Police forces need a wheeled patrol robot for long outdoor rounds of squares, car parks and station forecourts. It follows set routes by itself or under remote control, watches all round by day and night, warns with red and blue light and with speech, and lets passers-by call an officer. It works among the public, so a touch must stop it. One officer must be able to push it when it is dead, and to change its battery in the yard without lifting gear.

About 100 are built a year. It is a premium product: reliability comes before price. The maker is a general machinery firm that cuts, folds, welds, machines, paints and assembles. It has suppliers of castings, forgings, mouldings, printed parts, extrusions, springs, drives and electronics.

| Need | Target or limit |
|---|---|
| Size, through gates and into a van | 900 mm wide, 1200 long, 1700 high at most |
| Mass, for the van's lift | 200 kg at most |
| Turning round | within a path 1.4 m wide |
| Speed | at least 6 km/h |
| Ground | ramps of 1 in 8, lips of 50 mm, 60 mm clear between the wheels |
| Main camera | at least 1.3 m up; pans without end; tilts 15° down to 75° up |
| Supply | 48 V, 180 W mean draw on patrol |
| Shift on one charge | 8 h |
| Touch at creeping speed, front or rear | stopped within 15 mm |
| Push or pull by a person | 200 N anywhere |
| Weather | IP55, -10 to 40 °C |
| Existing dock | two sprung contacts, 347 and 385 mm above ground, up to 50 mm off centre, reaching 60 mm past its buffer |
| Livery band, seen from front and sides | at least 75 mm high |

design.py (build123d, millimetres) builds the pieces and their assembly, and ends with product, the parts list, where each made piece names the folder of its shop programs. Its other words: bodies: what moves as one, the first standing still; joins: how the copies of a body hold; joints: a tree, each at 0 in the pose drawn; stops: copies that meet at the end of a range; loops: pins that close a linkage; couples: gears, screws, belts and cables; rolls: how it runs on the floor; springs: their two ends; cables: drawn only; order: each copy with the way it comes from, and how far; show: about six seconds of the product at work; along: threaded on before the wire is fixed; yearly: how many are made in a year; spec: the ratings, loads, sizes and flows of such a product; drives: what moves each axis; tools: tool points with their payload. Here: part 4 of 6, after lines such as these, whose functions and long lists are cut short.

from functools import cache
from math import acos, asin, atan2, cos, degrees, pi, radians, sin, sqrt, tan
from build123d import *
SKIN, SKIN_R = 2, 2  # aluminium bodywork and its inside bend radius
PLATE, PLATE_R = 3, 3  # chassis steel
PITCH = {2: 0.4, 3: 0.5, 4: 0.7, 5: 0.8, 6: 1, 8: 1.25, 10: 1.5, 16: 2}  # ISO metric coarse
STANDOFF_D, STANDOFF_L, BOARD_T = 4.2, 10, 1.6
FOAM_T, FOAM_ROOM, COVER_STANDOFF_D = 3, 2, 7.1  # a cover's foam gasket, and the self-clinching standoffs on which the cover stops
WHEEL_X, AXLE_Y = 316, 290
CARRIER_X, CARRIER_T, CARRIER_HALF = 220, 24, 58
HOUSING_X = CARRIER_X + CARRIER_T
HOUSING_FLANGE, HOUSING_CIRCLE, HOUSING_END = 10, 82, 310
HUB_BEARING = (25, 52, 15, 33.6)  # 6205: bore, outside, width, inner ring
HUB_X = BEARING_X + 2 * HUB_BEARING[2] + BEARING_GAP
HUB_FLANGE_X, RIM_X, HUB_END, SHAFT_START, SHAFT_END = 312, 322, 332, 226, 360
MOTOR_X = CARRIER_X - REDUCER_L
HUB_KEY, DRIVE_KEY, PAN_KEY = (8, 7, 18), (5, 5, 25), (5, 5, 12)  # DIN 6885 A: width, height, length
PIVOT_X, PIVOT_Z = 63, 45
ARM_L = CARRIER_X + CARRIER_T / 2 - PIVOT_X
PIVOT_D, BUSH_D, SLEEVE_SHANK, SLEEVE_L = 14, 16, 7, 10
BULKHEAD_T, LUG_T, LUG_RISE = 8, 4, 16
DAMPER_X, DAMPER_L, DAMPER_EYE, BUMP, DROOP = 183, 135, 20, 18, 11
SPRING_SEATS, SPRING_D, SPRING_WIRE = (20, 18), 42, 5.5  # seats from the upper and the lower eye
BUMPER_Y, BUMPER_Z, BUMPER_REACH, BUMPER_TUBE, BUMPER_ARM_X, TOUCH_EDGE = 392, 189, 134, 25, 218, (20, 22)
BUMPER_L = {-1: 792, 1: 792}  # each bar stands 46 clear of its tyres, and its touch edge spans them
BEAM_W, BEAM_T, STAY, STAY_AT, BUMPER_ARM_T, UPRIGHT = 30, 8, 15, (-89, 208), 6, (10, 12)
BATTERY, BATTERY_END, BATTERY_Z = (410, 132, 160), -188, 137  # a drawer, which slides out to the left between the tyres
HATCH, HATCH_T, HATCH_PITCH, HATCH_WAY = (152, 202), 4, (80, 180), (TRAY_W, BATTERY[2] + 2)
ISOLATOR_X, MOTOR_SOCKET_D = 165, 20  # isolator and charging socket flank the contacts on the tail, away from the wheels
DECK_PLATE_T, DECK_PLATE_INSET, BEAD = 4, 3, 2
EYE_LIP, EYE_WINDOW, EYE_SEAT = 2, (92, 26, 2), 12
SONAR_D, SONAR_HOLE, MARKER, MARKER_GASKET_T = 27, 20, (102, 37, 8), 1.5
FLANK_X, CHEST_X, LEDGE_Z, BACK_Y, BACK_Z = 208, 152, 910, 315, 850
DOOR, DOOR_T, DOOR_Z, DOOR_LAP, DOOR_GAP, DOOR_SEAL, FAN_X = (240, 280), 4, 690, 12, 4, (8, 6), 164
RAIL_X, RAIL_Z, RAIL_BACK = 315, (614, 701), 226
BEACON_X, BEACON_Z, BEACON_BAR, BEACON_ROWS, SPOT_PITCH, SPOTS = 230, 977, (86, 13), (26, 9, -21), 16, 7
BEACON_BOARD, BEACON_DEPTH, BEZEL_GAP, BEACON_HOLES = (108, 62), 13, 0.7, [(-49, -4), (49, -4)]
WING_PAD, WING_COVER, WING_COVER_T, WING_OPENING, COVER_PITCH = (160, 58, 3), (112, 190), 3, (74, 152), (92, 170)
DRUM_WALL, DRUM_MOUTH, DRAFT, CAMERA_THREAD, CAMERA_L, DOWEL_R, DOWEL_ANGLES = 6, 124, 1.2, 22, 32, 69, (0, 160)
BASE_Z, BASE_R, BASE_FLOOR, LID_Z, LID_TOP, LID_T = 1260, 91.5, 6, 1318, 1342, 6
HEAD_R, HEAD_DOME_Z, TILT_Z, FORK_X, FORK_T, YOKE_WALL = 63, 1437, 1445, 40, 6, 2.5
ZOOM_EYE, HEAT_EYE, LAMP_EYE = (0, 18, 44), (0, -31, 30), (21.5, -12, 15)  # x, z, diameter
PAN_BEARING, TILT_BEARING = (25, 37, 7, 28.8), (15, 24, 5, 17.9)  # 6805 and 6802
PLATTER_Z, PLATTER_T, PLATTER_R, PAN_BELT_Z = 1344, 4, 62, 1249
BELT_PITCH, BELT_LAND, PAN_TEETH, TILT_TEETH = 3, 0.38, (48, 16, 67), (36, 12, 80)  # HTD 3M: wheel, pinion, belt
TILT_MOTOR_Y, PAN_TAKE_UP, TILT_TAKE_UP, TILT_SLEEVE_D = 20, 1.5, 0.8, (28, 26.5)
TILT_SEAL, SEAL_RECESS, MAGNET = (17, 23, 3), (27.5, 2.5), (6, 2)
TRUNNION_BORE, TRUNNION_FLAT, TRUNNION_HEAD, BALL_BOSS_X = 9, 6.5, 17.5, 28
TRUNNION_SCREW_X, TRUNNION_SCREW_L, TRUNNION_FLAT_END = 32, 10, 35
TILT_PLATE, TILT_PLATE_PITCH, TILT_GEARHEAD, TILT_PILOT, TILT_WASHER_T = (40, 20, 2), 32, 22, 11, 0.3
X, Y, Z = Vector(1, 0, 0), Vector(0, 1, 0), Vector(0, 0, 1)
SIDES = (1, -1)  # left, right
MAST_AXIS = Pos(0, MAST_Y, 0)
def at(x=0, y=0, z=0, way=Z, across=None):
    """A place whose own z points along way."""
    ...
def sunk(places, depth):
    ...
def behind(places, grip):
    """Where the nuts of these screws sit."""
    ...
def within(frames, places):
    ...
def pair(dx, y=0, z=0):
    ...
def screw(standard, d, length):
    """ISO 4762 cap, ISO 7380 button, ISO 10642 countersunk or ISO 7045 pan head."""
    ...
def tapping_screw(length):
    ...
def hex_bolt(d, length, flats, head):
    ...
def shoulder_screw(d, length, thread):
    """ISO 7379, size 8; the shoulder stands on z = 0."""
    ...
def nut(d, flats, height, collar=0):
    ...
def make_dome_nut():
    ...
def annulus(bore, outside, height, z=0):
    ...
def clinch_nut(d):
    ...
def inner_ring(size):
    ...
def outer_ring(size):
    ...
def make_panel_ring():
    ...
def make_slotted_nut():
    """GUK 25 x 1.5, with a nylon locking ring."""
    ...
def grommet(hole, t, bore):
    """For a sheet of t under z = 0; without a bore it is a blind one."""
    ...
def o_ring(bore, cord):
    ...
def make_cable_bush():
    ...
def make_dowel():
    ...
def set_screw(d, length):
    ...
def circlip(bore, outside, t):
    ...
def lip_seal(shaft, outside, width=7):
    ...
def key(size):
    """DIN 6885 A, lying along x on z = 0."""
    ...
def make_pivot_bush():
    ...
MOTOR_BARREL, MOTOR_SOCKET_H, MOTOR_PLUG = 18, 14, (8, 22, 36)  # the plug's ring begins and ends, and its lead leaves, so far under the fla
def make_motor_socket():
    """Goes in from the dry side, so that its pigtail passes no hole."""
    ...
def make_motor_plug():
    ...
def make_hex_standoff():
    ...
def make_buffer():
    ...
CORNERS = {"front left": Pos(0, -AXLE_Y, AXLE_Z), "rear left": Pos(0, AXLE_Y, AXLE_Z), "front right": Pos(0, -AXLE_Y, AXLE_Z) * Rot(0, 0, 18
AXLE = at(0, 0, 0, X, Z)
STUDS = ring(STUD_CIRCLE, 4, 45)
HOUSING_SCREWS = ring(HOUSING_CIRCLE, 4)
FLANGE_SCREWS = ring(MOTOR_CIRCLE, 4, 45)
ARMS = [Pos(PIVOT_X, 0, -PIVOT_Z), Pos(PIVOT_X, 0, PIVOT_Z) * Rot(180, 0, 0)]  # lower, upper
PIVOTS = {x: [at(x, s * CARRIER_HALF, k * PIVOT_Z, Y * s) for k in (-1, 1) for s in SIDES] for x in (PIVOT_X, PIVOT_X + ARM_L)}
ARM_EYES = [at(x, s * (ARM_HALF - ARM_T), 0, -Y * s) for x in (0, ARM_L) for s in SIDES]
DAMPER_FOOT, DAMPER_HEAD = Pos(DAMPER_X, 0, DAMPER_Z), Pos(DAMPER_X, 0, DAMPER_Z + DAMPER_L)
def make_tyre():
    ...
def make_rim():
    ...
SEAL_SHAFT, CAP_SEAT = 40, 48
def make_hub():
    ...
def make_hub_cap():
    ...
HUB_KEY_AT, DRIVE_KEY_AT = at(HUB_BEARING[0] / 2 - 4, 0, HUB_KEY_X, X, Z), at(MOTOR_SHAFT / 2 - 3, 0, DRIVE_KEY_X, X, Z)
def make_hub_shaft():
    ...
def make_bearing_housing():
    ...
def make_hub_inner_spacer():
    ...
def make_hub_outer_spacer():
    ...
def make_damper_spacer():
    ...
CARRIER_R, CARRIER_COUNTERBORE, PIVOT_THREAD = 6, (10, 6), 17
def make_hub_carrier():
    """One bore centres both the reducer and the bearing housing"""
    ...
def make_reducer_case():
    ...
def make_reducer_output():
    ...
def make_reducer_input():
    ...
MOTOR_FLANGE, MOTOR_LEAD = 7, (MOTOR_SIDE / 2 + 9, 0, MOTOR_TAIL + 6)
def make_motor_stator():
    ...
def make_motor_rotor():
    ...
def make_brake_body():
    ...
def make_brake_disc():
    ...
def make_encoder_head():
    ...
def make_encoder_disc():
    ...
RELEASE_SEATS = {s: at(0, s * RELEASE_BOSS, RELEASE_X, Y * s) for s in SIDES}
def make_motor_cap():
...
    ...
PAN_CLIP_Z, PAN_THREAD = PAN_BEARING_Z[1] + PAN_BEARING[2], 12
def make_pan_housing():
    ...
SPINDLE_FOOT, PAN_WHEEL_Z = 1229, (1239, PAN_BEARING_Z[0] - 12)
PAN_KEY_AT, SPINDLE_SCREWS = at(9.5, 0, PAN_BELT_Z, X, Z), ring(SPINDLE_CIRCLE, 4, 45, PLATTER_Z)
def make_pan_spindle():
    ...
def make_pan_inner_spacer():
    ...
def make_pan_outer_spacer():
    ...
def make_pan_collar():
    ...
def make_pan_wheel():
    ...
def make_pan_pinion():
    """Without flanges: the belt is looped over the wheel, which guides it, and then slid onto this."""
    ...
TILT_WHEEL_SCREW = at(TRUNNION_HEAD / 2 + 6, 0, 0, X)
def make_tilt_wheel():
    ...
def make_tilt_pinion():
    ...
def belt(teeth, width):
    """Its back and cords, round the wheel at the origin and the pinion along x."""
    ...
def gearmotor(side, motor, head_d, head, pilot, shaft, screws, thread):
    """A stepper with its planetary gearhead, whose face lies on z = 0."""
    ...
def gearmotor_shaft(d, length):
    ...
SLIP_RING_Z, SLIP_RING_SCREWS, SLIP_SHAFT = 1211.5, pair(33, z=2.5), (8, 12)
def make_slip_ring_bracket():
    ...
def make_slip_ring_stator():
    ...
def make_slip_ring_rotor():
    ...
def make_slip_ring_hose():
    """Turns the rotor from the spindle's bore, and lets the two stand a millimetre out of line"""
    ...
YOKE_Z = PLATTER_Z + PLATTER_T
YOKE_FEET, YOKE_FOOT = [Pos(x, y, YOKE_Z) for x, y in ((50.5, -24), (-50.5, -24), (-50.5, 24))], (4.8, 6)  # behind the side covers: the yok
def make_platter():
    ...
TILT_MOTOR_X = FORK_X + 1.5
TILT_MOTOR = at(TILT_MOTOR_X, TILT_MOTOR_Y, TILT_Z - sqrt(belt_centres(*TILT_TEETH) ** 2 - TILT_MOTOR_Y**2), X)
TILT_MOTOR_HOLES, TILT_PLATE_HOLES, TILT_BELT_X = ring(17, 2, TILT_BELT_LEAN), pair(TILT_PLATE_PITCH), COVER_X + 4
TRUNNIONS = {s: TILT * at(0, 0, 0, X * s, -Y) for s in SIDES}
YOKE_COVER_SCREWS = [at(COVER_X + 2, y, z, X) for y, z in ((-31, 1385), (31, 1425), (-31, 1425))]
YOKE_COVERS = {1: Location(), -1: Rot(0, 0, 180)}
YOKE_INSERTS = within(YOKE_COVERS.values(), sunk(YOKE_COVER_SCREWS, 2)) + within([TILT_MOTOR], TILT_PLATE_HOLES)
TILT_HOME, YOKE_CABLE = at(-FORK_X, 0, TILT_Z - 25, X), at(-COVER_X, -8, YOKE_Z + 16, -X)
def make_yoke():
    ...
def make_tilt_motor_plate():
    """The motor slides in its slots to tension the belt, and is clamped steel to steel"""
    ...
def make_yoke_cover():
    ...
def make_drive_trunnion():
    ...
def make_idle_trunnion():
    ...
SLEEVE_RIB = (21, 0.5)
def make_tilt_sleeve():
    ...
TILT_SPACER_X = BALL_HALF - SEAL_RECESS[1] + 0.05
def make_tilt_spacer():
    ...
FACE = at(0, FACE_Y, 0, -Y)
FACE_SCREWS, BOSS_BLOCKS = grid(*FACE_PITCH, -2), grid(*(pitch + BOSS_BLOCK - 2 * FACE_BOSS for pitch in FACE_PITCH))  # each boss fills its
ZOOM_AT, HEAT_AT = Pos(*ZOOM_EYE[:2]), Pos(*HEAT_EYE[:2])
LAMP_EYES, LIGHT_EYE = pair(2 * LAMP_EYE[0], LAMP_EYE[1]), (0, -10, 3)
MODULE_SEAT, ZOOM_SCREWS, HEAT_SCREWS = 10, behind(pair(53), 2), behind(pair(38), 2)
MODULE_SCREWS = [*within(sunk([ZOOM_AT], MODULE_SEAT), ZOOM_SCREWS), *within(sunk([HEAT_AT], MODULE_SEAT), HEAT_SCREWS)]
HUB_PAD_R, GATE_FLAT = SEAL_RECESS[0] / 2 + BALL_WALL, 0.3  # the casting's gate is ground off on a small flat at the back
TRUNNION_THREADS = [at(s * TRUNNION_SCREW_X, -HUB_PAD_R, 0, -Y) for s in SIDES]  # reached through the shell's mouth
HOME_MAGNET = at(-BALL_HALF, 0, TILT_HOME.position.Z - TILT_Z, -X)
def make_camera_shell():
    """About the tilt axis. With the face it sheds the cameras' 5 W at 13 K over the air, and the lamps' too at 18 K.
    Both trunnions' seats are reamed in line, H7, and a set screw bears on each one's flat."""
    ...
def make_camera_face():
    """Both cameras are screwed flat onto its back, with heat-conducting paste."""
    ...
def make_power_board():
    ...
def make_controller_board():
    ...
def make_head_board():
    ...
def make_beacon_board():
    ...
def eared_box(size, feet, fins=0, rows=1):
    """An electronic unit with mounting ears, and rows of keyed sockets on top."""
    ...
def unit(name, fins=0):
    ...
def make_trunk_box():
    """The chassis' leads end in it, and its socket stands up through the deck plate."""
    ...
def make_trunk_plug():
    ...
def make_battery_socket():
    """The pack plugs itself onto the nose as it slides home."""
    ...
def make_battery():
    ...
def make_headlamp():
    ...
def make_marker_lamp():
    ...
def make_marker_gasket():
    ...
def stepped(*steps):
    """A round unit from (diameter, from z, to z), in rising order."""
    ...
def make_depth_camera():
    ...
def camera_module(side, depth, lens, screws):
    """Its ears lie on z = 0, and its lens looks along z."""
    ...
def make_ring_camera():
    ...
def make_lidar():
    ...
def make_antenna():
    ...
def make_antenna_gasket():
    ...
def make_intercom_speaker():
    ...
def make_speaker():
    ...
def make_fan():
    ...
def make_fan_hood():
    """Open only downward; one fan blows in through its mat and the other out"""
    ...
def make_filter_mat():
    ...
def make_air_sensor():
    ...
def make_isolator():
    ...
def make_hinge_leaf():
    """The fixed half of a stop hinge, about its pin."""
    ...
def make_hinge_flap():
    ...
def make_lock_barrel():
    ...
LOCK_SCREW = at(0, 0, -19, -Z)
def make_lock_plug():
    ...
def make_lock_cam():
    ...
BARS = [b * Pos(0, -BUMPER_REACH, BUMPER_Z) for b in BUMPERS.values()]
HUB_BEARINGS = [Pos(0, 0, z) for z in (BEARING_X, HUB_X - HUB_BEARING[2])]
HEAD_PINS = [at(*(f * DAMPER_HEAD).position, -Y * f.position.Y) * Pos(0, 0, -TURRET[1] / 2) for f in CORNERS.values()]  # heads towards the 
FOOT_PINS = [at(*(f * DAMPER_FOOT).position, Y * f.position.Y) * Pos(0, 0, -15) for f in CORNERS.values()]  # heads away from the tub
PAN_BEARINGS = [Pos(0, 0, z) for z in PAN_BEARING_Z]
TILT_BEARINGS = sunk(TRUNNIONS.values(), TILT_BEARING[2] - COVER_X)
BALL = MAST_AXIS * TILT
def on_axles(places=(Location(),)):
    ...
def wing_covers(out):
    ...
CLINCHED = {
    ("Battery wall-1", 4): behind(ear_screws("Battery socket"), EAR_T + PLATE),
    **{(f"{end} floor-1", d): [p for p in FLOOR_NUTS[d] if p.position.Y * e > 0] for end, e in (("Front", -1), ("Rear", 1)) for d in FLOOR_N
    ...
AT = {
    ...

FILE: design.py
    "Bumper upright": within(BUMPERS.values(), pair(2 * PIVOT_X)),
    "Bumper stay": within(BUMPERS.values(), [Pos(0, *STAY_AT)]),
    "Front bar": [BARS[0]],
    "Rear bar": [BARS[1]],
    "Front touch edge": [BARS[0] * Pos(0, -BUMPER_TUBE / 2, 0)],
    "Rear touch edge": [BARS[1] * Pos(0, -BUMPER_TUBE / 2, 0)],
    "Tube plug": [bar * at(s * length / 2, 0, 0, X * s) for bar, length in zip(BARS, BUMPER_L.values()) for s in SIDES],
    "Bumper screw": within(BUMPERS.values(), BUMPER_SCREWS),
    "Contact block": [CONTACTS],
    "Contact strip": within([CONTACTS], STRIPS),
    "Strip screw": within([CONTACTS], within(STRIPS, STRIP_SCREWS)),
    "Block screw": within([CONTACTS], CONTACT_SCREWS),
    "Switch panel": [SWITCHES],
    "Isolator": [ISOLATOR],
    "Charge socket": [CHARGE_SOCKET],
    "Status lamp": STATUS_LAMPS,
    "Motor socket": MOTOR_SOCKETS,
    "Motor socket nut": behind(MOTOR_SOCKETS, PLATE),
    "Motor plug": MOTOR_SOCKETS,
    "Floor grommet": within(BUMPERS.values(), [EDGE_WAY]),
    "Bar grommet": within(BARS, [BAR_LEAD]),
    "Strip grommet": within([CONTACTS], STRIP_WAYS),
    "Blind grommet": KEY_HOLES,
    # Power
    "Battery mat": sunk([HATCH_AT], -FOAM_ROOM),
    "Battery": [Pos(BATTERY_END + BATTERY[0] / 2, 0, BATTERY_Z)],
    "Battery socket": BOXES["Battery socket"][1],
    "Battery socket screw": ear_screws("Battery socket"),
    "Battery hatch": sunk([HATCH_AT], -FOAM_ROOM),
    "Hatch gasket": sunk([HATCH_AT], -FOAM_ROOM),
    "Hatch screw": sunk(HATCH_FIXINGS, -FOAM_ROOM - HATCH_T),
    "Power shelf": [Location()],
    "Power shelf screw": SHELF_SCREWS,
    "Wheel driver": BOXES["Wheel driver"][1],
    "Contactor": BOXES["Contactor"][1],
    "Main fuse": BOXES["Main fuse"][1],
    "Converter fuse": BOXES["Converter fuse"][1],
    "Charge relay": BOXES["Charge relay"][1],
    "Brake chopper": BOXES["Brake chopper"][1],
    "Trunk box": BOXES["Trunk box"][1],
    "Safety relay": BOXES["Safety relay"][1],
    "Converter 24 V": BOXES["Converter 24 V"][1],
    "Converter 12 V": BOXES["Converter 12 V"][1],
    "Driver screw": ear_screws(*FLOOR_BOXES),
    "Power unit screw": ear_screws(*POWER_BOXES),
    "Power board": [BOARDS["Power board"][1]],
    "Controller board": [BOARDS["Controller board"][1]],
    "Board standoff": sunk(board_feet("Power board") + board_feet("Controller board"), STANDOFF_L + 2),
    "Board screw": sunk([p for name in BOARDS for p in board_feet(name)], -BOARD_T),
    # Suspension
    "Wishbone": within(CORNERS.values(), ARMS),
    "Damper lug": within(CORNERS.values(), [DAMPER_FOOT * Pos(0, s * (DAMPER_EYE + LUG_T + 1) / 2, 0) for s in SIDES]),
    "Pivot bush": within(CORNERS.values(), within(ARMS, ARM_EYES)),
    "Pivot sleeve": within(CORNERS.values(), PIVOTS[PIVOT_X] + PIVOTS[PIVOT_X + ARM_L]),
    "Inner pivot": within(CORNERS.values(), sunk(PIVOTS[PIVOT_X], -SLEEVE_L)),
    "Outer pivot": within(CORNERS.values(), sunk(PIVOTS[PIVOT_X + ARM_L], -SLEEVE_L)),
    "Damper body": within(CORNERS.values(), [DAMPER_HEAD]),
    "Damper rod": within(CORNERS.values(), [DAMPER_FOOT]),
    "Coil spring": within(CORNERS.values(), sunk([DAMPER_FOOT], -SPRING_SEATS[1])),
    "Damper spacer": within(CORNERS.values(), [DAMPER_HEAD * at(0, s * (DAMPER_EYE / 2 + 0.05), 0, Y * s) for s in SIDES]),
    "Damper head pin": HEAD_PINS,
    "Damper foot pin": FOOT_PINS,
    "Damper nut": [p for pins in zip(HEAD_PINS, FOOT_PINS) for p in behind(pins, 0)],
    # Hub units
    "Hub carrier": on_axles([Pos(0, 0, CARRIER_X)]),
    "Bearing housing": on_axles(),
    "Housing screw": on_axles(sunk(HOUSING_SCREWS, -HOUSING_X - HOUSING_FLANGE)),
    "Hub bearing inner": on_axles(HUB_BEARINGS),
    "Hub bearing outer": on_axles(HUB_BEARINGS),
    "Hub inner spacer": on_axles(sunk(HUB_BEARINGS[:1], -HUB_BEARING[2])),
    "Hub outer spacer": on_axles(sunk(HUB_BEARINGS[:1], -HUB_BEARING[2])),
    "Hub circlip": on_axles([Pos(0, 0, HUB_X + 0.05)]),
    "Hub seal": on_axles([at(0, 0, HOUSING_END - 0.5, -Z)]),
    "Hub shaft": on_axles(),
    "Hub key": on_axles([HUB_KEY_AT]),
    "Drive key": on_axles([DRIVE_KEY_AT]),
    "Hub": on_axles(),
    "Hub washer": on_axles([Pos(0, 0, HUB_END)]),
    "Hub nut": on_axles([Pos(0, 0, HUB_END + 6)]),
    "Hub cap": on_axles(),
    "Wheel stud": on_axles(behind(STUDS, -HUB_FLANGE_X)),
    "Wheel nut": on_axles(sunk(STUDS, -RIM_X - 4)),
    "Rim": on_axles([Pos(0, 0, WHEEL_X)]),
    "Tyre": on_axles([Pos(0, 0, WHEEL_X)]),
    "Reducer case": on_axles(),
    "Reducer output": on_axles(),
    "Reducer input": on_axles(),
    "Reducer screw": on_axles(sunk(FLANGE_SCREWS, CARRIER_COUNTERBORE[1] - HOUSING_X)),
    "Motor stator": on_axles(),
    "Motor rotor": on_axles(),
    "Brake body": on_axles(),
    "Brake disc": on_axles(),
    "Encoder head": on_axles(),
    "Encoder disc": on_axles(),
    "Motor cap": on_axles(),
    "Release ring": on_axles(),
    "Release lever": [f * AXLE * RELEASE_SEATS[s] for f, s in zip(CORNERS.values(), (1, -1, -1, 1))],
    "Motor screw": on_axles(behind(FLANGE_SCREWS, MOTOR_FLANGE - MOTOR_X)),
    # Deck plate and frame
    "Deck plate": [Location()],
    "Deck plate screw": PLATE_SCREWS,
    "Hand hole grommet": HAND_HOLES,
    "Grommet": [TRUNK],
    "Trunk plug": [Pos(*TRUNK_AT, TRUNK_PLUG_Z[0])],
    "Skirt": SKIRTS,
    "Skirt screw": within(SKIRTS, SKIRT_SCREWS),
    "Speaker": SPEAKERS,
    "Speaker screw": within(SPEAKERS, SPEAKER_SCREWS),
    "Air sensor": [AIR_SENSOR],
    "Probe nut": behind([AIR_SENSOR], DECK_PLATE_T),
    "Computer mount": sunk(within([COMPUTER_AT], COMPUTER_FEET), 15),
    "Computer": [COMPUTER_AT],
    "Computer screw": sunk(within([COMPUTER_AT], COMPUTER_FEET), -EAR_T),
    "Post": POSTS,
    "Post screw": behind(POSTS, DECK_PLATE_T),
    "Shelf cradle": CRADLES,
    "Lidar shelf": [Location()],
    "Radio shelf": [Location()],
    "Shelf screw": SHELF_BOLTS[0] + SHELF_BOLTS[1],
    "Shelf lock screw": within(CRADLES, SHELF_LOCKS),
    "Lidar": [LIDAR],
    "Lidar screw": behind([LIDAR], SKIN),
    "Image processor": BOXES["Image processor"][1],
    "Ethernet switch": BOXES["Ethernet switch"][1],
    "Router": BOXES["Router"][1],
    "Audio unit": BOXES["Audio unit"][1],
    "Shelf unit screw": ear_screws(*SHELF_BOXES[0], *SHELF_BOXES[1]),
    "Top plate": [Location()],
    "Top plate screw": TOP_SCREWS,
    # Deck cover
    "Deck top": [Location()],
    "Deck side left": [Location()],
    "Deck side right": [Location()],
    "Deck nose": [Location()],
    "Deck tail": [Location()],
    "Deck screw": DECK_SCREWS,
    "Nose recess": [Location()],
    "Nose window": sunk([DECK_EYE], EYE_LIP),
    "Depth camera": [DECK_EYE],
    "Depth camera screw": within([DECK_EYE], DECK_EYE_SCREWS),
    "Sonar": sum(SONARS.values(), []),
    "Marker lamp": MARKERS[-1] + MARKERS[1],
    "Marker gasket": MARKERS[-1] + MARKERS[1],
    "Marker screw": within(MARKERS[-1] + MARKERS[1], MARKER_SCREWS),
    # Tower
    "Front skin": [Location()],
    "Side skin left": [Location()],
    "Side skin right": [Location()],
    "Rear skin": [Location()],
    "Front lap": [Location()],
    "Rear lap": [Location()],
    "Tower screw": sum(TOWER_SCREWS.values(), []),
    "Badge panel": [Location()],
    "Lidar window": [Location()],
    "Roof cap": [Location()],
    "Deck bead": [Location()],
    "Tower bead": [Location()],
    "Roof bead": [Location()],
    "Call button": [CALL_BUTTON],
    "Microphone": [MICROPHONE],
    "Intercom speaker": sunk([VOICE], SKIN),
    "Stop button": STOP_BUTTONS,
    "Reset button": [RESET_BUTTON],
    "Panel ring": behind([ISOLATOR, CHARGE_SOCKET], PLATE) + behind(STATUS_LAMPS, SKIN + PLATE) + behind([CALL_BUTTON, *STOP_BUTTONS, RESET_BUTTON], SKIN),
    "Fan": FANS,
    "Fan hood": FANS,
    "Filter mat": FANS,
    "Fan screw": within(FANS, behind(FAN_SCREWS, SKIN + 26.5)),
    "Door": [DOOR_AT],
    "Door gasket": [DOOR_AT],
    "Hinge leaf": HINGES,
    "Hinge flap": HINGES,
    "Leaf screw": within(HINGES, HINGE_SCREWS[1]),
    "Flap screw": within(HINGES, HINGE_SCREWS[-1]),
    "Lock barrel": [LOCK],
    "Lock plug": [LOCK],
    "Lock nut": behind([LOCK], DOOR_T),
    "Lock cam": [LOCK],
    "Lock screw": [LOCK * LOCK_SCREW],
    # Rails and wings
    "Rail band left": [Location()],
    "Rail band right": [Location()],
    "Rail top": [Pos(0, 0, RAIL_Z[1] - SKIN / 2) * Rot(0, a, 0) for a in (0, 180)],
    "Rail bottom": [Pos(0, 0, RAIL_Z[0] + SKIN / 2) * Rot(0, a, 0) for a in (0, 180)],
    "Rail wall": pair(2 * FLANK_X + SKIN),
    "Rail screw": RAIL_SCREWS[1] + RAIL_SCREWS[-1],
    "Wing skin left": [Location()],
    "Wing skin right": [Location()],
    "Wing wall left": [Location()],
    "Wing wall right": [Location()],
    "Wing pad": list(WING_WAYS.values()),
    "Wing standoff": sunk(COVER_FIXINGS[1] + COVER_FIXINGS[-1], SKIN),
    "Wing gasket": wing_covers(FOAM_ROOM - FOAM_T / 2),
    "Wing cover": wing_covers(FOAM_ROOM + WING_COVER_T / 2),
    "Wing cover screw": sunk(COVER_FIXINGS[1] + COVER_FIXINGS[-1], -FOAM_ROOM - WING_COVER_T),
    "Wing grommet": sunk(WING_WAYS.values(), -WING_PAD[2] - SKIN),
    "Wing screw": WING_SCREWS[1] + WING_SCREWS[-1],
    "Beacon bezel left": [Location()],
    "Beacon bezel right": [Location()],
    "Bezel bead left": [Location()],
    "Bezel bead right": [Location()],
    "Bezel screw": BEZEL_SCREWS[1] + BEZEL_SCREWS[-1],
    "Red lens": within(BEACONS.values(), [Pos(0, BEACON_ROWS[0])]),
    "Blue lens": within(BEACONS.values(), [Pos(0, BEACON_ROWS[1])]),
    "Spot lens": within(BEACONS.values(), SPOT_PLACES),
    "Beacon board": sunk(BEACONS.values(), BEACON_DEPTH + BOARD_T),
    "Beacon board screw": within(BEACONS.values(), BEACON_SCREWS),
    "Antenna": list(ANTENNAS.values()),
    "Antenna gasket": list(ANTENNAS.values()),
    "Antenna screw": within(ANTENNAS.values(), ANTENNA_SCREWS),
    "Clinch nut M3": [p for (_, size), places in CLINCHED.items() if size == 3 for p in places],
    "Clinch nut M4": [p for (_, size), places in CLINCHED.items() if size == 4 for p in places],
    "Clinch nut M5": [p for (_, size), places in CLINCHED.items() if size == 5 for p in places],
    "Clinch nut M6": [p for (_, size), places in CLINCHED.items() if size == 6 for p in places],
    # Mast
    "Neck shim": [MAST_AXIS],
    "Neck gasket": [MAST_AXIS],
    "Camera drum": [MAST_AXIS],
    "Neck screw": within([MAST_AXIS], NECK_HOLES),
    "Ring camera": within([MAST_AXIS], LENSES),
    "Camera ring": within([MAST_AXIS], behind(LENSES, DRUM_WALL)),
    "Pan bowl": [MAST_AXIS],
    "Bowl screw": within([MAST_AXIS], BOWL_SCREWS),
    "Dowel": within([MAST_AXIS], sunk(DOWELS, 7)),
    "Bowl grommet": within([MAST_AXIS], [BOWL_CABLE]),
    "Lid ring": within([MAST_AXIS], [Pos(0, 0, LID_RING_Z)]),
    "Pan motor plate": [MAST_AXIS],
    "Motor plate screw": within([MAST_AXIS], MOTOR_PLATE_SCREWS),
    "Pan lid": [MAST_AXIS],
    "Lid screw": within([MAST_AXIS], sunk(PAN_SCREWS, -LID_TOP)),
    "Pan housing": [MAST_AXIS],
    "Pan housing screw": within([MAST_AXIS], behind(PAN_SCREWS, -BASE_Z)),
    "Pan bearing inner": within([MAST_AXIS], PAN_BEARINGS),
    "Pan bearing outer": within([MAST_AXIS], PAN_BEARINGS),
    "Pan inner spacer": within([MAST_AXIS], sunk(PAN_BEARINGS[:1], -PAN_BEARING[2])),
    "Pan outer spacer": within([MAST_AXIS], sunk(PAN_BEARINGS[:1], -PAN_BEARING[2])),
    "Pan collar": within([MAST_AXIS], [Pos(0, 0, PAN_WHEEL_Z[1])]),
    "Pan circlip": within([MAST_AXIS], [Pos(0, 0, PAN_CLIP_Z + 0.05)]),
    "Pan seal": within([MAST_AXIS], [at(0, 0, LID_SEAT - 0.5, -Z)]),
    "Pan spindle": [MAST_AXIS],
    "Pan key": within([MAST_AXIS], [PAN_KEY_AT]),
    "Pan wheel": within([MAST_AXIS], [Pos(0, 0, PAN_BELT_Z)]),
    "Pan nut": within([MAST_AXIS], [at(0, 0, PAN_WHEEL_Z[0], -Z)]),
    "Pan motor": within([MAST_AXIS], [PAN_MOTOR]),
    "Pan motor shaft": within([MAST_AXIS], [PAN_MOTOR]),
    "Pan motor screw": within([MAST_AXIS], within([PAN_MOTOR], PAN_MOTOR_SCREWS)),
    "Pan pinion": within([MAST_AXIS], [Pos(0, PAN_MOTOR.position.Y, PAN_BELT_Z)]),
    "Pan belt": within([MAST_AXIS], [at(0, 0, PAN_BELT_Z, Z, Y)]),
    "Slip ring bracket": [MAST_AXIS],
    "Bracket screw": within([MAST_AXIS], BRACKET_SCREWS),
    "Slip ring stator": within([MAST_AXIS], [Pos(0, 0, SLIP_RING_Z)]),
    "Slip ring rotor": within([MAST_AXIS], [Pos(0, 0, SLIP_RING_Z)]),
    "Slip ring hose": within([MAST_AXIS], [Pos(0, 0, SLIP_RING_Z)]),
    "Slip ring screw": within([MAST_AXIS], sunk(SLIP_RING_SCREWS, -SLIP_RING_Z)),
    "Head board": [BOARDS["Head board"][1]],
    "Head board post": within([MAST_AXIS], HEAD_BOARD_FEET),
    "Pan home switch": within([MAST_AXIS], [PAN_HOME]),
    "Pan home nut": within([MAST_AXIS], behind([PAN_HOME], LID_T)),
    # Head
    "Platter": [MAST_AXIS],
    "Pan magnet": within([MAST_AXIS], sunk([PAN_HOME], LID_TOP - PLATTER_Z)),
    "Platter screw": within([MAST_AXIS], sunk(SPINDLE_SCREWS, -PLATTER_T)),
    "Cable bush": within([MAST_AXIS], [Pos(0, 0, YOKE_Z)]),
    "Yoke": [MAST_AXIS],
    "Yoke screw": within([MAST_AXIS], sunk(YOKE_FEET, -YOKE_FOOT[1])),
    "Yoke cover": within([MAST_AXIS], YOKE_COVERS.values()),
    "Yoke cover screw": within([MAST_AXIS], within(YOKE_COVERS.values(), YOKE_COVER_SCREWS)),
    "Yoke insert": within([MAST_AXIS], YOKE_INSERTS),
    "Tilt motor": within([MAST_AXIS], [TILT_MOTOR]),
    "Tilt motor shaft": within([MAST_AXIS], [TILT_MOTOR]),
    "Tilt motor plate": within([MAST_AXIS], [TILT_MOTOR]),
    "Tilt plate screw": within([MAST_AXIS * TILT_MOTOR], sunk(TILT_PLATE_HOLES, -TILT_PLATE[2])),
    "Tilt motor washer": within([MAST_AXIS * TILT_MOTOR], sunk(TILT_MOTOR_HOLES, -TILT_PLATE[2])),
    "Tilt motor screw": within([MAST_AXIS * TILT_MOTOR], sunk(TILT_MOTOR_HOLES, -TILT_PLATE[2] - TILT_WASHER_T)),
    "Tilt pinion": within([MAST_AXIS], sunk([TILT_MOTOR], TILT_MOTOR_X - TILT_BELT_X)),
    "Tilt wheel": within([MAST_AXIS], sunk([TRUNNIONS[1]], -TILT_BELT_X)),
    "Tilt wheel screw": within([MAST_AXIS], within(sunk([TRUNNIONS[1]], -TILT_BELT_X), [TILT_WHEEL_SCREW])),
    "Tilt belt": within([MAST_AXIS], [at(TILT_BELT_X, 0, TILT_Z, X, Vector(0, TILT_MOTOR_Y, TILT_MOTOR.position.Z - TILT_Z))]),
    "Tilt bearing inner": within([MAST_AXIS], TILT_BEARINGS),
    "Tilt bearing outer": within([MAST_AXIS], TILT_BEARINGS),
    "Tilt sleeve": within([MAST_AXIS], TILT_BEARINGS),
    "Tilt seal": within([MAST_AXIS], behind(TILT_BEARINGS, SLEEVE_RIB[1])),
    "Tilt spacer": within([MAST_AXIS], sunk(TRUNNIONS.values(), -TILT_SPACER_X)),
    "Drive trunnion": within([MAST_AXIS], [TRUNNIONS[1]]),
    "Idle trunnion": within([MAST_AXIS], [TRUNNIONS[-1]]),
    "Trunnion screw": within([BALL], sunk(TRUNNION_THREADS, HUB_PAD_R - TRUNNION_FLAT - TRUNNION_SCREW_L)),
    "Tilt home switch": within([MAST_AXIS], [TILT_HOME]),
    "Home magnet": within([BALL], sunk([HOME_MAGNET], MAGNET[1])),
    "Camera shell": [BALL],
    "Camera face": [BALL * FACE],
    "Face screw": within([BALL * FACE], FACE_SCREWS),
    "Zoom camera": sunk([BALL * FACE * ZOOM_AT], MODULE_SEAT),
    "Thermal camera": sunk([BALL * FACE * HEAT_AT], MODULE_SEAT),
    "Camera screw": within([BALL * FACE], MODULE_SCREWS),
    "Zoom window": [BALL * FACE * ZOOM_AT],
    "Thermal window": [BALL * FACE * HEAT_AT],
    "Infrared lamp": within([BALL * FACE], LAMP_EYES),
}


def copies(name, shape):
    return [place * shape for place in AT[name]]


if __name__ == "__main__":
    assembly = Compound(children=[
        *copies("Tub bottom", make_tub_bottom()),  # Tub bottom
        *copies("Front floor", make_front_floor()),  # Front floor
        *copies("Rear floor", make_rear_floor()),  # Rear floor
        *copies("Chassis side left", make_chassis_side_left()),  # Chassis side left
        *copies("Chassis side right", make_chassis_side_right()),  # Chassis side right
        *copies("Battery tray", make_battery_tray()),  # Battery tray
        *copies("Battery wall", make_battery_wall()),  # Battery wall
        *copies("Hatch standoff", annulus(5, COVER_STANDOFF_D, PLATE + FOAM_ROOM)),  # Hatch standoff
        *copies("Bulkhead", make_bulkhead()),  # Bulkhead
        *copies("Keel", make_keel()),  # Keel
        *copies("Keel tie", make_keel_tie()),  # Keel tie
        *copies("Seal ledge", make_seal_ledge()),  # Seal ledge
        *copies("Deck lug", make_deck_lug()),  # Deck lug
        *copies("Chassis gasket", make_chassis_gasket()),  # Chassis gasket
        *copies("Damper turret", make_damper_turret()),  # Damper turret
        *copies("Turret lid", make_turret_lid()),  # Turret lid
        *copies("Lamp box", make_lamp_box()),  # Lamp box
        *copies("Fascia", make_fascia()),  # Fascia
        *copies("Headlamp", make_headlamp()),  # Headlamp
        *copies("Headlamp screw", screw(4762, 5, 12)),  # Headlamp screw
        *copies("Bumper beam", make_bumper_beam()),  # Bumper beam
        *copies("Bumper arm", make_bumper_arm()),  # Bumper arm
        *copies("Bumper upright", make_bumper_upright()),  # Bumper upright
        *copies("Bumper stay", make_bumper_stay()),  # Bumper stay
        *copies("Front bar", make_front_bar()),  # Front bar
        *copies("Rear bar", make_rear_bar()),  # Rear bar
        *copies("Front touch edge", touch_edge(-1)),  # Front touch edge
        *copies("Rear touch edge", touch_edge(1)),  # Rear touch edge
        *copies("Tube plug", make_tube_plug()),  # Tube plug
        *copies("Bumper screw", screw(4762, 6, 16)),  # Bumper screw
        *copies("Contact block", make_contact_block()),  # Contact block
        *copies("Contact strip", make_contact_strip()),  # Contact strip
        *copies("Strip screw", screw(10642, 4, 12)),  # Strip screw
        *copies("Block screw", screw(4762, 6, 20)),  # Block screw
        *copies("Switch panel", make_switch_panel()),  # Switch panel
        *copies("Isolator", make_isolator()),  # Isolator
        *copies("Charge socket", stepped((22, -30, 0), (32, 0, 4), (26, 4, 12))),  # Charge socket
        *copies("Status lamp", stepped((22, -30, 0), (29, 0, 3), (22, 3, 6))),  # Status lamp
        *copies("Motor socket", make_motor_socket()),  # Motor socket
        *copies("Motor socket nut", nut(MOTOR_SOCKET_D, 24, 3)),  # Motor socket nut
        *copies("Motor plug", make_motor_plug()),  # Motor plug

        *copies("Floor grommet", grommet(LEAD_HOLE, PLATE, LEAD_BORE)),  # Floor grommet
        *copies("Bar grommet", grommet(LEAD_HOLE, 2, LEAD_BORE)),  # Bar grommet
        *copies("Strip grommet", grommet(STRIP_HOLE, PLATE, 6)),  # Strip grommet
        *copies("Blind grommet", grommet(KEY_HOLE, PLATE, 0)),  # Blind grommet
        *copies("Battery mat", make_battery_mat()),  # Battery mat
        *copies("Battery", make_battery()),  # Battery
        *copies("Battery socket", make_battery_socket()),  # Battery socket
        *copies("Battery socket screw", screw(4762, 4, 8)),  # Battery socket screw
        *copies("Battery hatch", make_battery_hatch()),  # Battery hatch
        *copies("Hatch gasket", make_hatch_gasket()),  # Hatch gasket
        *copies("Hatch screw", screw(7380, 5, 10)),  # Hatch screw
        *copies("Power shelf", make_power_shelf()),  # Power shelf
        *copies("Power shelf screw", screw(4762, 6, 16)),  # Power shelf screw
        *copies("Wheel driver", unit("Wheel driver", 7)),  # Wheel driver
        *copies("Contactor", unit("Contactor")),  # Contactor
        *copies("Main fuse", unit("Main fuse")),  # Main fuse
        *copies("Converter fuse", unit("Converter fuse")),  # Converter fuse
        *copies("Charge relay", unit("Charge relay")),  # Charge relay
        *copies("Brake chopper", unit("Brake chopper", 9)),  # Brake chopper
        *copies("Trunk box", make_trunk_box()),  # Trunk box
        *copies("Safety relay", unit("Safety relay")),  # Safety relay
        *copies("Converter 24 V", unit("Converter 24 V", 9)),  # Converter 24 V
        *copies("Converter 12 V", unit("Converter 12 V", 9)),  # Converter 12 V
        *copies("Driver screw", screw(4762, 4, 8)),  # Driver screw
        *copies("Power unit screw", screw(4762, 4, 8)),  # Power unit screw
        *copies("Power board", make_power_board()),  # Power board
        *copies("Controller board", make_controller_board()),  # Controller board
        *copies("Board standoff", annulus(3, STANDOFF_D, STANDOFF_L + 2)),  # Board standoff
        *copies("Board screw", screw(7045, 3, 6)),  # Board screw
        *copies("Wishbone", make_wishbone()),  # Wishbone
        *copies("Damper lug", make_damper_lug()),  # Damper lug
        *copies("Pivot bush", make_pivot_bush()),  # Pivot bush
        *copies("Pivot sleeve", make_pivot_sleeve()),  # Pivot sleeve
        *copies("Inner pivot", screw(4762, 8, 20)),  # Inner pivot
        *copies("Outer pivot", screw(4762, 8, 25)),  # Outer pivot
        *copies("Damper body", make_damper_body()),  # Damper body
        *copies("Damper rod", make_damper_rod()),  # Damper rod
        *copies("Coil spring", make_spring()),  # Coil spring
        *copies("Damper spacer", make_damper_spacer()),  # Damper spacer
        *copies("Damper head pin", shoulder_screw(8, 60, 6)),  # Damper head pin
        *copies("Damper foot pin", shoulder_screw(8, 30, 6)),  # Damper foot pin
        *copies("Damper nut", nut(6, 10, 5.2, 1.8)),  # Damper nut
        *copies("Hub carrier", make_hub_carrier()),  # Hub carrier
        *copies("Bearing housing", make_bearing_housing()),  # Bearing housing
        *copies("Housing screw", screw(4762, 8, 25)),  # Housing screw
        *copies("Hub bearing inner", inner_ring(HUB_BEARING)),  # Hub bearing inner
        *copies("Hub bearing outer", outer_ring(HUB_BEARING)),  # Hub bearing outer
        *copies("Hub inner spacer", make_hub_inner_spacer()),  # Hub inner spacer
        *copies("Hub outer spacer", make_hub_outer_spacer()),  # Hub outer spacer
        *copies("Hub circlip", circlip(46.5, 54.9, 2)),  # Hub circlip
        *copies("Hub seal", lip_seal(SEAL_SHAFT, HUB_BEARING[1])),  # Hub seal
        *copies("Hub shaft", make_hub_shaft()),  # Hub shaft
        *copies("Hub key", key(HUB_KEY)),  # Hub key
        *copies("Drive key", key(DRIVE_KEY)),  # Drive key
        *copies("Hub", make_hub()),  # Hub
        *copies("Hub washer", annulus(17, 40, 6)),  # Hub washer
        *copies("Hub nut", nut(16, 24, 14.8, 4.8)),  # Hub nut
        *copies("Hub cap", make_hub_cap()),  # Hub cap
        *copies("Wheel stud", hex_bolt(10, 25, 16, 6.4)),  # Wheel stud
        *copies("Wheel nut", make_dome_nut()),  # Wheel nut
        *copies("Rim", make_rim()),  # Rim
        *copies("Tyre", make_tyre()),  # Tyre
        *copies("Reducer case", make_reducer_case()),  # Reducer case
        *copies("Reducer output", make_reducer_output()),  # Reducer output
        *copies("Reducer input", make_reducer_input()),  # Reducer input
        *copies("Reducer screw", screw(4762, 5, 30)),  # Reducer screw
        *copies("Motor stator", make_motor_stator()),  # Motor stator
        *copies("Motor rotor", make_motor_rotor()),  # Motor rotor
        *copies("Brake body", make_brake_body()),  # Brake body
        *copies("Brake disc", make_brake_disc()),  # Brake disc
        *copies("Encoder head", make_encoder_head()),  # Encoder head
        *copies("Encoder disc", make_encoder_disc()),  # Encoder disc
        *copies("Motor cap", make_motor_cap()),  # Motor cap
        *copies("Release ring", make_release_ring()),  # Release ring
        *copies("Release lever", make_release_lever()),  # Release lever
        *copies("Motor screw", screw(4762, 5, 16)),  # Motor screw
        *copies("Deck plate", make_deck_plate()),  # Deck plate
        *copies("Deck plate screw", screw(4762, 6, 16)),  # Deck plate screw
        *copies("Hand hole grommet", grommet(HAND_HOLE, DECK_PLATE_T, 0)),  # Hand hole grommet
        *copies("Grommet", grommet(60, DECK_PLATE_T, 50)),  # Grommet
        *copies("Trunk plug", make_trunk_plug()),  # Trunk plug
        *copies("Skirt", make_skirt()),  # Skirt
        *copies("Skirt screw", screw(7380, 4, 10)),  # Skirt screw
        *copies("Speaker", make_speaker()),  # Speaker
        *copies("Speaker screw", screw(7380, 4, 6)),  # Speaker screw
        *copies("Air sensor", make_air_sensor()),  # Air sensor
        *copies("Probe nut", nut(12, 15, 2.5)),  # Probe nut
        *copies("Computer mount", make_buffer()),  # Computer mount
        *copies("Computer", eared_box(COMPUTER, COMPUTER_FEET, 11)),  # Computer
        *copies("Computer screw", screw(4762, 4, 8)),  # Computer screw
        *copies("Post", make_post()),  # Post
        *copies("Post screw", screw(4762, 6, 20)),  # Post screw
        *copies("Shelf cradle", make_shelf_cradle()),  # Shelf cradle
        *copies("Lidar shelf", make_lidar_shelf()),  # Lidar shelf
        *copies("Radio shelf", make_radio_shelf()),  # Radio shelf
        *copies("Shelf screw", screw(4762, 5, 25)),  # Shelf screw
        *copies("Shelf lock screw", screw(4762, 4, 8)),  # Shelf lock screw
        *copies("Lidar", make_lidar()),  # Lidar
        *copies("Lidar screw", screw(4762, 6, 10)),  # Lidar screw
        *copies("Image processor", unit("Image processor", 11)),  # Image processor
        *copies("Ethernet switch", unit("Ethernet switch")),  # Ethernet switch
        *copies("Router", unit("Router")),  # Router
        *copies("Audio unit", unit("Audio unit")),  # Audio unit
        *copies("Shelf unit screw", screw(4762, 4, 8)),  # Shelf unit screw
        *copies("Top plate", make_top_plate()),  # Top plate
        *copies("Top plate screw", screw(10642, 5, 20)),  # Top plate screw
        *copies("Deck top", make_deck_top()),  # Deck top
        *copies("Deck side left", make_deck_side_left()),  # Deck side left
        *copies("Deck side right", make_deck_side_right()),  # Deck side right
        *copies("Deck nose", make_deck_nose()),  # Deck nose
        *copies("Deck tail", make_deck_tail()),  # Deck tail
        *copies("Deck screw", screw(7380, 5, 10)),  # Deck screw
        *copies("Nose recess", make_nose_recess()),  # Nose recess
        *copies("Nose window", make_nose_window()),  # Nose window
        *copies("Depth camera", make_depth_camera()),  # Depth camera
        *copies("Depth camera screw", tapping_screw(9.5)),  # Depth camera screw
        *copies("Sonar", stepped((SONAR_HOLE, -18, -5), (SONAR_HOLE + 1.2, -5, -SKIN), (SONAR_HOLE, -SKIN, 0), (SONAR_D, 0, 1.5), (16, 1.5, 2.2))),  # Sonar
        *copies("Marker lamp", make_marker_lamp()),  # Marker lamp
        *copies("Marker gasket", make_marker_gasket()),  # Marker gasket
        *copies("Marker screw", screw(7380, 4, 8)),  # Marker screw
        *copies("Front skin", make_front_skin()),  # Front skin
        *copies("Side skin left", make_side_skin_left()),  # Side skin left
        *copies("Side skin right", make_side_skin_right()),  # Side skin right
        *copies("Rear skin", make_rear_skin()),  # Rear skin
        *copies("Front lap", make_front_lap()),  # Front lap
        *copies("Rear lap", make_rear_lap()),  # Rear lap
        *copies("Tower screw", screw(7380, 5, 10)),  # Tower screw
        *copies("Badge panel", make_badge_panel()),  # Badge panel
        *copies("Lidar window", make_lidar_window()),  # Lidar window
        *copies("Roof cap", make_roof_cap()),  # Roof cap
        *copies("Deck bead", make_deck_bead()),  # Deck bead
        *copies("Tower bead", make_tower_bead()),  # Tower bead
        *copies("Roof bead", make_roof_bead()),  # Roof bead
        *copies("Call button", stepped((22, -32, 0), (30, 0, 3), (22, 3, 6))),  # Call button
        *copies("Microphone", stepped((6, -10, -4), (7, -4, -SKIN), (6, -SKIN, 0), (8, 0, 1))),  # Microphone
        *copies("Intercom speaker", make_intercom_speaker()),  # Intercom speaker
        *copies("Stop button", stepped((22, -47, 0), (29.5, 0, 11), (18, 11, 20), (40, 20, 36), (32, 36, 39))),  # Stop button
        *copies("Reset button", stepped((22, -32, 0), (30, 0, 3), (22, 3, 6))),  # Reset button
        *copies("Panel ring", make_panel_ring()),  # Panel ring
        *copies("Fan", make_fan()),  # Fan
        *copies("Fan hood", make_fan_hood()),  # Fan hood
        *copies("Filter mat", make_filter_mat()),  # Filter mat
        *copies("Fan screw", screw(4762, 4, 35)),  # Fan screw
        *copies("Door", make_door()),  # Door
        *copies("Door gasket", make_door_gasket()),  # Door gasket
        *copies("Hinge leaf", make_hinge_leaf()),  # Hinge leaf
        *copies("Hinge flap", make_hinge_flap()),  # Hinge flap
        *copies("Leaf screw", screw(7380, 4, 16)),  # Leaf screw
        *copies("Flap screw", screw(7380, 4, 10)),  # Flap screw
        *copies("Lock barrel", make_lock_barrel()),  # Lock barrel
        *copies("Lock plug", make_lock_plug()),  # Lock plug
        *copies("Lock nut", nut(19, 22, 2.5)),  # Lock nut
        *copies("Lock cam", make_lock_cam()),  # Lock cam
        *copies("Lock screw", screw(7380, 4, 8)),  # Lock screw
        *copies("Rail band left", make_rail_band_left()),  # Rail band left
        *copies("Rail band right", make_rail_band_right()),  # Rail band right
        *copies("Rail top", make_rail_top()),  # Rail top
        *copies("Rail bottom", make_rail_bottom()),  # Rail bottom
        *copies("Rail wall", make_rail_wall()),  # Rail wall
        *copies("Rail screw", screw(4762, 5, 10)),  # Rail screw
        *copies("Wing skin left", make_wing_skin_left()),  # Wing skin left
        *copies("Wing skin right", make_wing_skin_right()),  # Wing skin right
        *copies("Wing wall left", make_wing_wall_left()),  # Wing wall left
        *copies("Wing wall right", make_wing_wall_right()),  # Wing wall right
        *copies("Wing pad", make_wing_pad()),  # Wing pad
        *copies("Wing standoff", annulus(4, COVER_STANDOFF_D, SKIN + FOAM_ROOM)),  # Wing standoff
        *copies("Wing gasket", make_wing_gasket()),  # Wing gasket
        *copies("Wing cover", make_wing_cover()),  # Wing cover
        *copies("Wing cover screw", screw(7380, 4, 8)),  # Wing cover screw
        *copies("Wing grommet", grommet(WING_HOLE, 2 * SKIN + WING_PAD[2], 16)),  # Wing grommet
        *copies("Wing screw", screw(4762, 6, 35)),  # Wing screw
        *copies("Beacon bezel left", make_beacon_bezel_left()),  # Beacon bezel left
        *copies("Beacon bezel right", make_beacon_bezel_right()),  # Beacon bezel right
        *copies("Bezel bead left", bezel_bead(1)),  # Bezel bead left
        *copies("Bezel bead right", bezel_bead(-1)),  # Bezel bead right
        *copies("Bezel screw", tapping_screw(9.5)),  # Bezel screw
        *copies("Red lens", make_beacon_lens()),  # Red lens
        *copies("Blue lens", make_beacon_lens()),  # Blue lens
        *copies("Spot lens", make_spot_lens()),  # Spot lens
        *copies("Beacon board", make_beacon_board()),  # Beacon board
        *copies("Beacon board screw", tapping_screw(9.5)),  # Beacon board screw
        *copies("Antenna", make_antenna()),  # Antenna
        *copies("Antenna gasket", make_antenna_gasket()),  # Antenna gasket
        *copies("Antenna screw", screw(4762, 4, 12)),  # Antenna screw
        *copies("Clinch nut M3", clinch_nut(3)),  # Clinch nut M3
        *copies("Clinch nut M4", clinch_nut(4)),  # Clinch nut M4
        *copies("Clinch nut M5", clinch_nut(5)),  # Clinch nut M5
        *copies("Clinch nut M6", clinch_nut(6)),  # Clinch nut M6
        *copies("Neck shim", make_neck_shim()),  # Neck shim
        *copies("Neck gasket", make_neck_gasket()),  # Neck gasket
        *copies("Camera drum", make_camera_drum()),  # Camera drum
        *copies("Neck screw", screw(4762, 6, 16)),  # Neck screw
        *copies("Ring camera", make_ring_camera()),  # Ring camera
        *copies("Camera ring", make_panel_ring()),  # Camera ring
        *copies("Pan bowl", make_pan_bowl()),  # Pan bowl
        *copies("Bowl screw", screw(4762, 5, 16)),  # Bowl screw
        *copies("Dowel", make_dowel()),  # Dowel
        *copies("Bowl grommet", grommet(BOWL_CABLE_HOLE, BASE_FLOOR, 10)),  # Bowl grommet
        *copies("Lid ring", o_ring(170, 1.5)),  # Lid ring
        *copies("Pan motor plate", make_pan_motor_plate()),  # Pan motor plate
        *copies("Motor plate screw", screw(4762, 4, 8)),  # Motor plate screw
        *copies("Pan lid", make_pan_lid()),  # Pan lid
        *copies("Lid screw", screw(10642, 4, 16)),  # Lid screw
        *copies("Pan housing", make_pan_housing()),  # Pan housing
        *copies("Pan housing screw", screw(4762, 4, 16)),  # Pan housing screw
        *copies("Pan bearing inner", inner_ring(PAN_BEARING)),  # Pan bearing inner
        *copies("Pan bearing outer", outer_ring(PAN_BEARING)),  # Pan bearing outer
        *copies("Pan inner spacer", make_pan_inner_spacer()),  # Pan inner spacer
        *copies("Pan outer spacer", make_pan_outer_spacer()),  # Pan outer spacer
        *copies("Pan collar", make_pan_collar()),  # Pan collar
        *copies("Pan circlip", circlip(33.2, 38.9, 1.5)),  # Pan circlip
        *copies("Pan seal", lip_seal(35, 47)),  # Pan seal
        *copies("Pan spindle", make_pan_spindle()),  # Pan spindle
        *copies("Pan key", key(PAN_KEY)),  # Pan key
        *copies("Pan wheel", make_pan_wheel()),  # Pan wheel
        *copies("Pan nut", make_slotted_nut()),  # Pan nut
        *copies("Pan motor", gearmotor(28, 32, 28, 30, 16, 6, PAN_MOTOR_SCREWS, 3)),  # Pan motor
        *copies("Pan motor shaft", gearmotor_shaft(6, 24)),  # Pan motor shaft
        *copies("Pan motor screw", screw(4762, 3, 8)),  # Pan motor screw
        *copies("Pan pinion", make_pan_pinion()),  # Pan pinion
        *copies("Pan belt", belt(PAN_TEETH, 9)),  # Pan belt
        *copies("Slip ring bracket", make_slip_ring_bracket()),  # Slip ring bracket
        *copies("Bracket screw", screw(4762, 4, 8)),  # Bracket screw
        *copies("Slip ring stator", make_slip_ring_stator()),  # Slip ring stator
        *copies("Slip ring rotor", make_slip_ring_rotor()),  # Slip ring rotor
        *copies("Slip ring hose", make_slip_ring_hose()),  # Slip ring hose
        *copies("Slip ring screw", screw(7045, 3, 6)),  # Slip ring screw
        *copies("Head board", make_head_board()),  # Head board
        *copies("Head board post", make_hex_standoff()),  # Head board post
        *copies("Pan home switch", stepped((5, -18, 0))),  # Pan home switch
        *copies("Pan home nut", nut(5, 7, 2.5)),  # Pan home nut
        *copies("Platter", make_platter()),  # Platter
        *copies("Pan magnet", stepped((MAGNET[0], 0, MAGNET[1]))),  # Pan magnet
        *copies("Platter screw", screw(7380, 4, 12)),  # Platter screw
        *copies("Cable bush", make_cable_bush()),  # Cable bush
        *copies("Yoke", make_yoke()),  # Yoke
        *copies("Yoke screw", screw(4762, 4, 10)),  # Yoke screw
        *copies("Yoke cover", make_yoke_cover()),  # Yoke cover
        *copies("Yoke cover screw", screw(7380, 3, 6)),  # Yoke cover screw
        *copies("Yoke insert", annulus(3, 4, 4, -4)),  # Yoke insert
        *copies("Tilt motor", gearmotor(20, 38, TILT_GEARHEAD, 27, TILT_PILOT, 4, TILT_MOTOR_HOLES, 2)),  # Tilt motor
        *copies("Tilt motor shaft", gearmotor_shaft(4, 13)),  # Tilt motor shaft
        *copies("Tilt motor plate", make_tilt_motor_plate()),  # Tilt motor plate
        *copies("Tilt plate screw", screw(7380, 3, 6)),  # Tilt plate screw
        *copies("Tilt motor washer", annulus(2.2, 5, TILT_WASHER_T)),  # Tilt motor washer
        *copies("Tilt motor screw", screw(4762, 2, 6)),  # Tilt motor screw
        *copies("Tilt pinion", make_tilt_pinion()),  # Tilt pinion
        *copies("Tilt wheel", make_tilt_wheel()),  # Tilt wheel
        *copies("Tilt wheel screw", set_screw(3, 6)),  # Tilt wheel screw
        *copies("Tilt belt", belt(TILT_TEETH, 6)),  # Tilt belt
        *copies("Tilt bearing inner", inner_ring(TILT_BEARING)),  # Tilt bearing inner
        *copies("Tilt bearing outer", outer_ring(TILT_BEARING)),  # Tilt bearing outer
        *copies("Tilt sleeve", make_tilt_sleeve()),  # Tilt sleeve
        *copies("Tilt seal", lip_seal(*TILT_SEAL)),  # Tilt seal
        *copies("Tilt spacer", make_tilt_spacer()),  # Tilt spacer
        *copies("Drive trunnion", make_drive_trunnion()),  # Drive trunnion
        *copies("Idle trunnion", make_idle_trunnion()),  # Idle trunnion
        *copies("Trunnion screw", set_screw(4, TRUNNION_SCREW_L)),  # Trunnion screw
        *copies("Tilt home switch", stepped((5, -10, 0))),  # Tilt home switch
        *copies("Home magnet", stepped((MAGNET[0], 0, MAGNET[1]))),  # Home magnet
        *copies("Camera shell", make_camera_shell()),  # Camera shell
        *copies("Camera face", make_camera_face()),  # Camera face
        *copies("Face screw", screw(7380, 3, 8)),  # Face screw
        *copies("Zoom camera", camera_module(43, 50, (36, 7), ZOOM_SCREWS)),  # Zoom camera
        *copies("Thermal camera", camera_module(24, 26, (22, 7), HEAT_SCREWS)),  # Thermal camera
        *copies("Camera screw", screw(4762, 3, 8)),  # Camera screw
        *copies("Zoom window", stepped((ZOOM_EYE[2], -2, 0))),  # Zoom window
        *copies("Thermal window", stepped((HEAT_EYE[2], -2, 0))),  # Thermal window
        *copies("Infrared lamp", stepped((LAMP_EYE[2], -9, 0))),  # Infrared lamp
    ])


# ---------------------------------------------------------------- The product

STEEL, ALLOY, BAR, NYLON = "mild steel S235", "aluminium 5052-H32", "aluminium 6061-T6", "PA12"
FREE_STEEL, STAINLESS, BOLT = "free-cutting steel 11SMnPb30", "stainless steel 303", "alloy steel 42CrMo4"
WHITE, BLACK = "white paint", "black paint"
WHEEL = "pneumatic wheel 145/70-6 on a deep steel rim, 4 x 100"
MOTOR = "brushless servo motor 48 V 250 W, 0.8 N m at 3000 rpm, 5400 rpm at most, with flying lead, 1024-line optical encoder and 0.5 N m spring brake with latching hand release"
REDUCER = "two-stage planetary reducer 60 mm, 50:1, 44 N m rated, 80 N m peak"
DAMPER = "coil-over damper 135 between eyes, stroke 29, spring 30 N/mm, free length 109"
PAN_DRIVE = "NEMA 11 stepper motor 0.7 A, 5.6 ohm, 0.09 N m, with 10:1 planetary gearhead"
TILT_DRIVE = "NEMA 8 stepper motor 0.6 A, 6.5 ohm, 0.03 N m, with 19:1 planetary gearhead"
SLIP_RING = "capsule slip ring 22 mm, 18 ways of 2 A, with Ethernet"
HINGE, CAM_LOCK = "stop hinge 55 x 44, for a door that stands 8 proud, 110 degrees", "cam lock 19 x 16, with quarter-turn detent"


def thread(male, d, place, length, pitch=None):
    """Down the z of a place."""
    return {"male": male, "d": d, "pitch": pitch or PITCH[d], "from": list(place.position), "to": list((place * Pos(0, 0, -length)).position)}


def female(d, places, length):
    return [thread(False, d, p, length) for p in places]


PANEL_THREAD = [thread(True, 22, Location(), 13, 1.5)]


def made(folder, material, finish, **more):
    return {"folder": folder, "material": material, "finish": finish, **more}


def bought(name, material=None, finish=None, grams=None, threads=None, **more):
    return {k: v for k, v in {"bought": name, "material": material, "finish": finish, "grams": grams, "threads": threads, **more}.items() if v}


PIECES = {
    # Chassis
    "Tub bottom": made("tub_bottom", STEEL, BLACK),
    "Front floor": made("front_floor", STEEL, BLACK),
    "Rear floor": made("rear_floor", STEEL, BLACK),
    "Chassis side left": made("chassis_side_left", STEEL, BLACK),
    "Chassis side right": made("chassis_side_right", STEEL, BLACK),
    "Battery tray": made("battery_tray", STEEL, BLACK),
    "Battery wall": made("battery_wall", STEEL, BLACK),
    "Hatch standoff": bought("STANDOFF M5x5"),
    "Bulkhead": made("bulkhead", STEEL, BLACK),
    "Keel": made("keel", STEEL, BLACK),
    "Keel tie": made("keel_tie", STEEL, BLACK),
    "Seal ledge": made("seal_ledge", STEEL, BLACK),
    "Deck lug": made("deck_lug", STEEL, BLACK),
    "Chassis gasket": made("chassis_gasket", "foam", "black rubber"),
    "Damper turret": made("damper_turret", STEEL, BLACK),
    "Turret lid": made("turret_lid", STEEL, BLACK),
    "Lamp box": made("lamp_box", STEEL, BLACK),
    "Fascia": made("fascia", STEEL, BLACK),
    "Headlamp": bought("square LED headlamp 12 V 10 W, IP67", "aluminium 6061-T6", "#c8c8c8 plastic", 260, female(5, sunk(HEADLAMP_SCREWS, PLATE), 12)),
    "Headlamp screw": bought("ISO4762 M5x12"),
    "Bumper beam": made("bumper_beam", STEEL, BLACK),
    "Bumper arm": made("bumper_arm", STEEL, BLACK),
    "Bumper upright": made("bumper_upright", STEEL, BLACK),
    "Bumper stay": made("bumper_stay", STEEL, BLACK),
    "Front bar": made("bumper_bar", STEEL, BLACK),
    "Rear bar": made("rear_bar", STEEL, BLACK),
    "Front touch edge": bought("front hollow safety touch edge 22 x 20 x 784, 14 of overtravel, 8k2, self-adhesive", "rubber EPDM", "black rubber", 244),
    "Rear touch edge": bought("rear hollow safety touch edge 22 x 20 x 784, 14 of overtravel, 8k2, self-adhesive", "rubber EPDM", "black rubber", 244),
    "Tube plug": bought("ribbed tube plug 25 x 25", "HDPE", "grey plastic", 4),
    "Bumper screw": bought("ISO4762 M6x16"),
    "Contact block": made("contact_block", "acetal (POM)", "black plastic"),
    "Contact strip": made("contact_strip", "copper", "nickel"),
    "Strip screw": bought("ISO10642 M4x12"),
    "Block screw": bought("ISO4762 M6x20"),
    "Switch panel": made("switch_panel", STEEL, BLACK),
    "Isolator": bought("rotary battery isolator 60 V 63 A, 22 mm, IP67", "PA6", "black plastic", 60, PANEL_THREAD),
    "Charge socket": bought("capped charging socket 60 V 20 A, with pilot contact, 22 mm, IP67", "PA6", "black plastic", 35, PANEL_THREAD),
    "Status lamp": bought("LED indicator lamp 22 mm, 24 V 0.5 W, IP67", "PA6", "#2a2d33 plastic", 20, PANEL_THREAD),
    "Motor socket": bought("keyed hybrid bulkhead socket M20 x 1.5, 3 ways of 30 A and 12 of 2 A, IP67, with pigtail", "brass C360", "nickel", 45, [thread(True, MOTOR_SOCKET_D, Location(), MOTOR_BARREL, 1.5)]),
    "Motor socket nut": bought("hex lock nut M20x1.5", "brass C360", "nickel", 4, [thread(False, MOTOR_SOCKET_D, Pos(0, 0, 3), 3, 1.5)]),
    "Motor plug": bought("keyed hybrid plug with screw ring M20 x 1.5, IP67, moulded onto the motor's lead", "PA6", "black plastic", 25, [thread(False, MOTOR_SOCKET_D, Pos(0, 0, -MOTOR_PLUG[0]), MOTOR_BARREL - MOTOR_PLUG[0], 1.5)]),
    "Floor grommet": bought("rubber grommet for a 12 hole in a 3 panel, bore 4", "rubber EPDM", "black rubber", 1),
    "Bar grommet": bought("rubber grommet for a 12 hole in a 2 panel, bore 4", "rubber EPDM", "black rubber", 1),
    "Strip grommet": bought("rubber grommet for a 16 hole in a 3 panel, bore 6", "rubber EPDM", "black rubber", 1.5),
    "Blind grommet": bought("blind rubber grommet for a 16 hole in a 3 panel", "rubber EPDM", "black rubber", 2),
    # Power
    "Battery mat": made("battery_mat", "foam", "black rubber"),
    "Battery": bought("lithium iron phosphate battery pack 48 V 34 Ah, with protection board, thermistors, a drawer connector and two sunk handles", "steel DC01", "#27466e paint", 18000),
    "Battery socket": bought("floating drawer connector, 2 poles of 75 A and 6 signal ways, finger-safe, finds its mate within 2 mm", "PBT-GF30", "black plastic", 110),
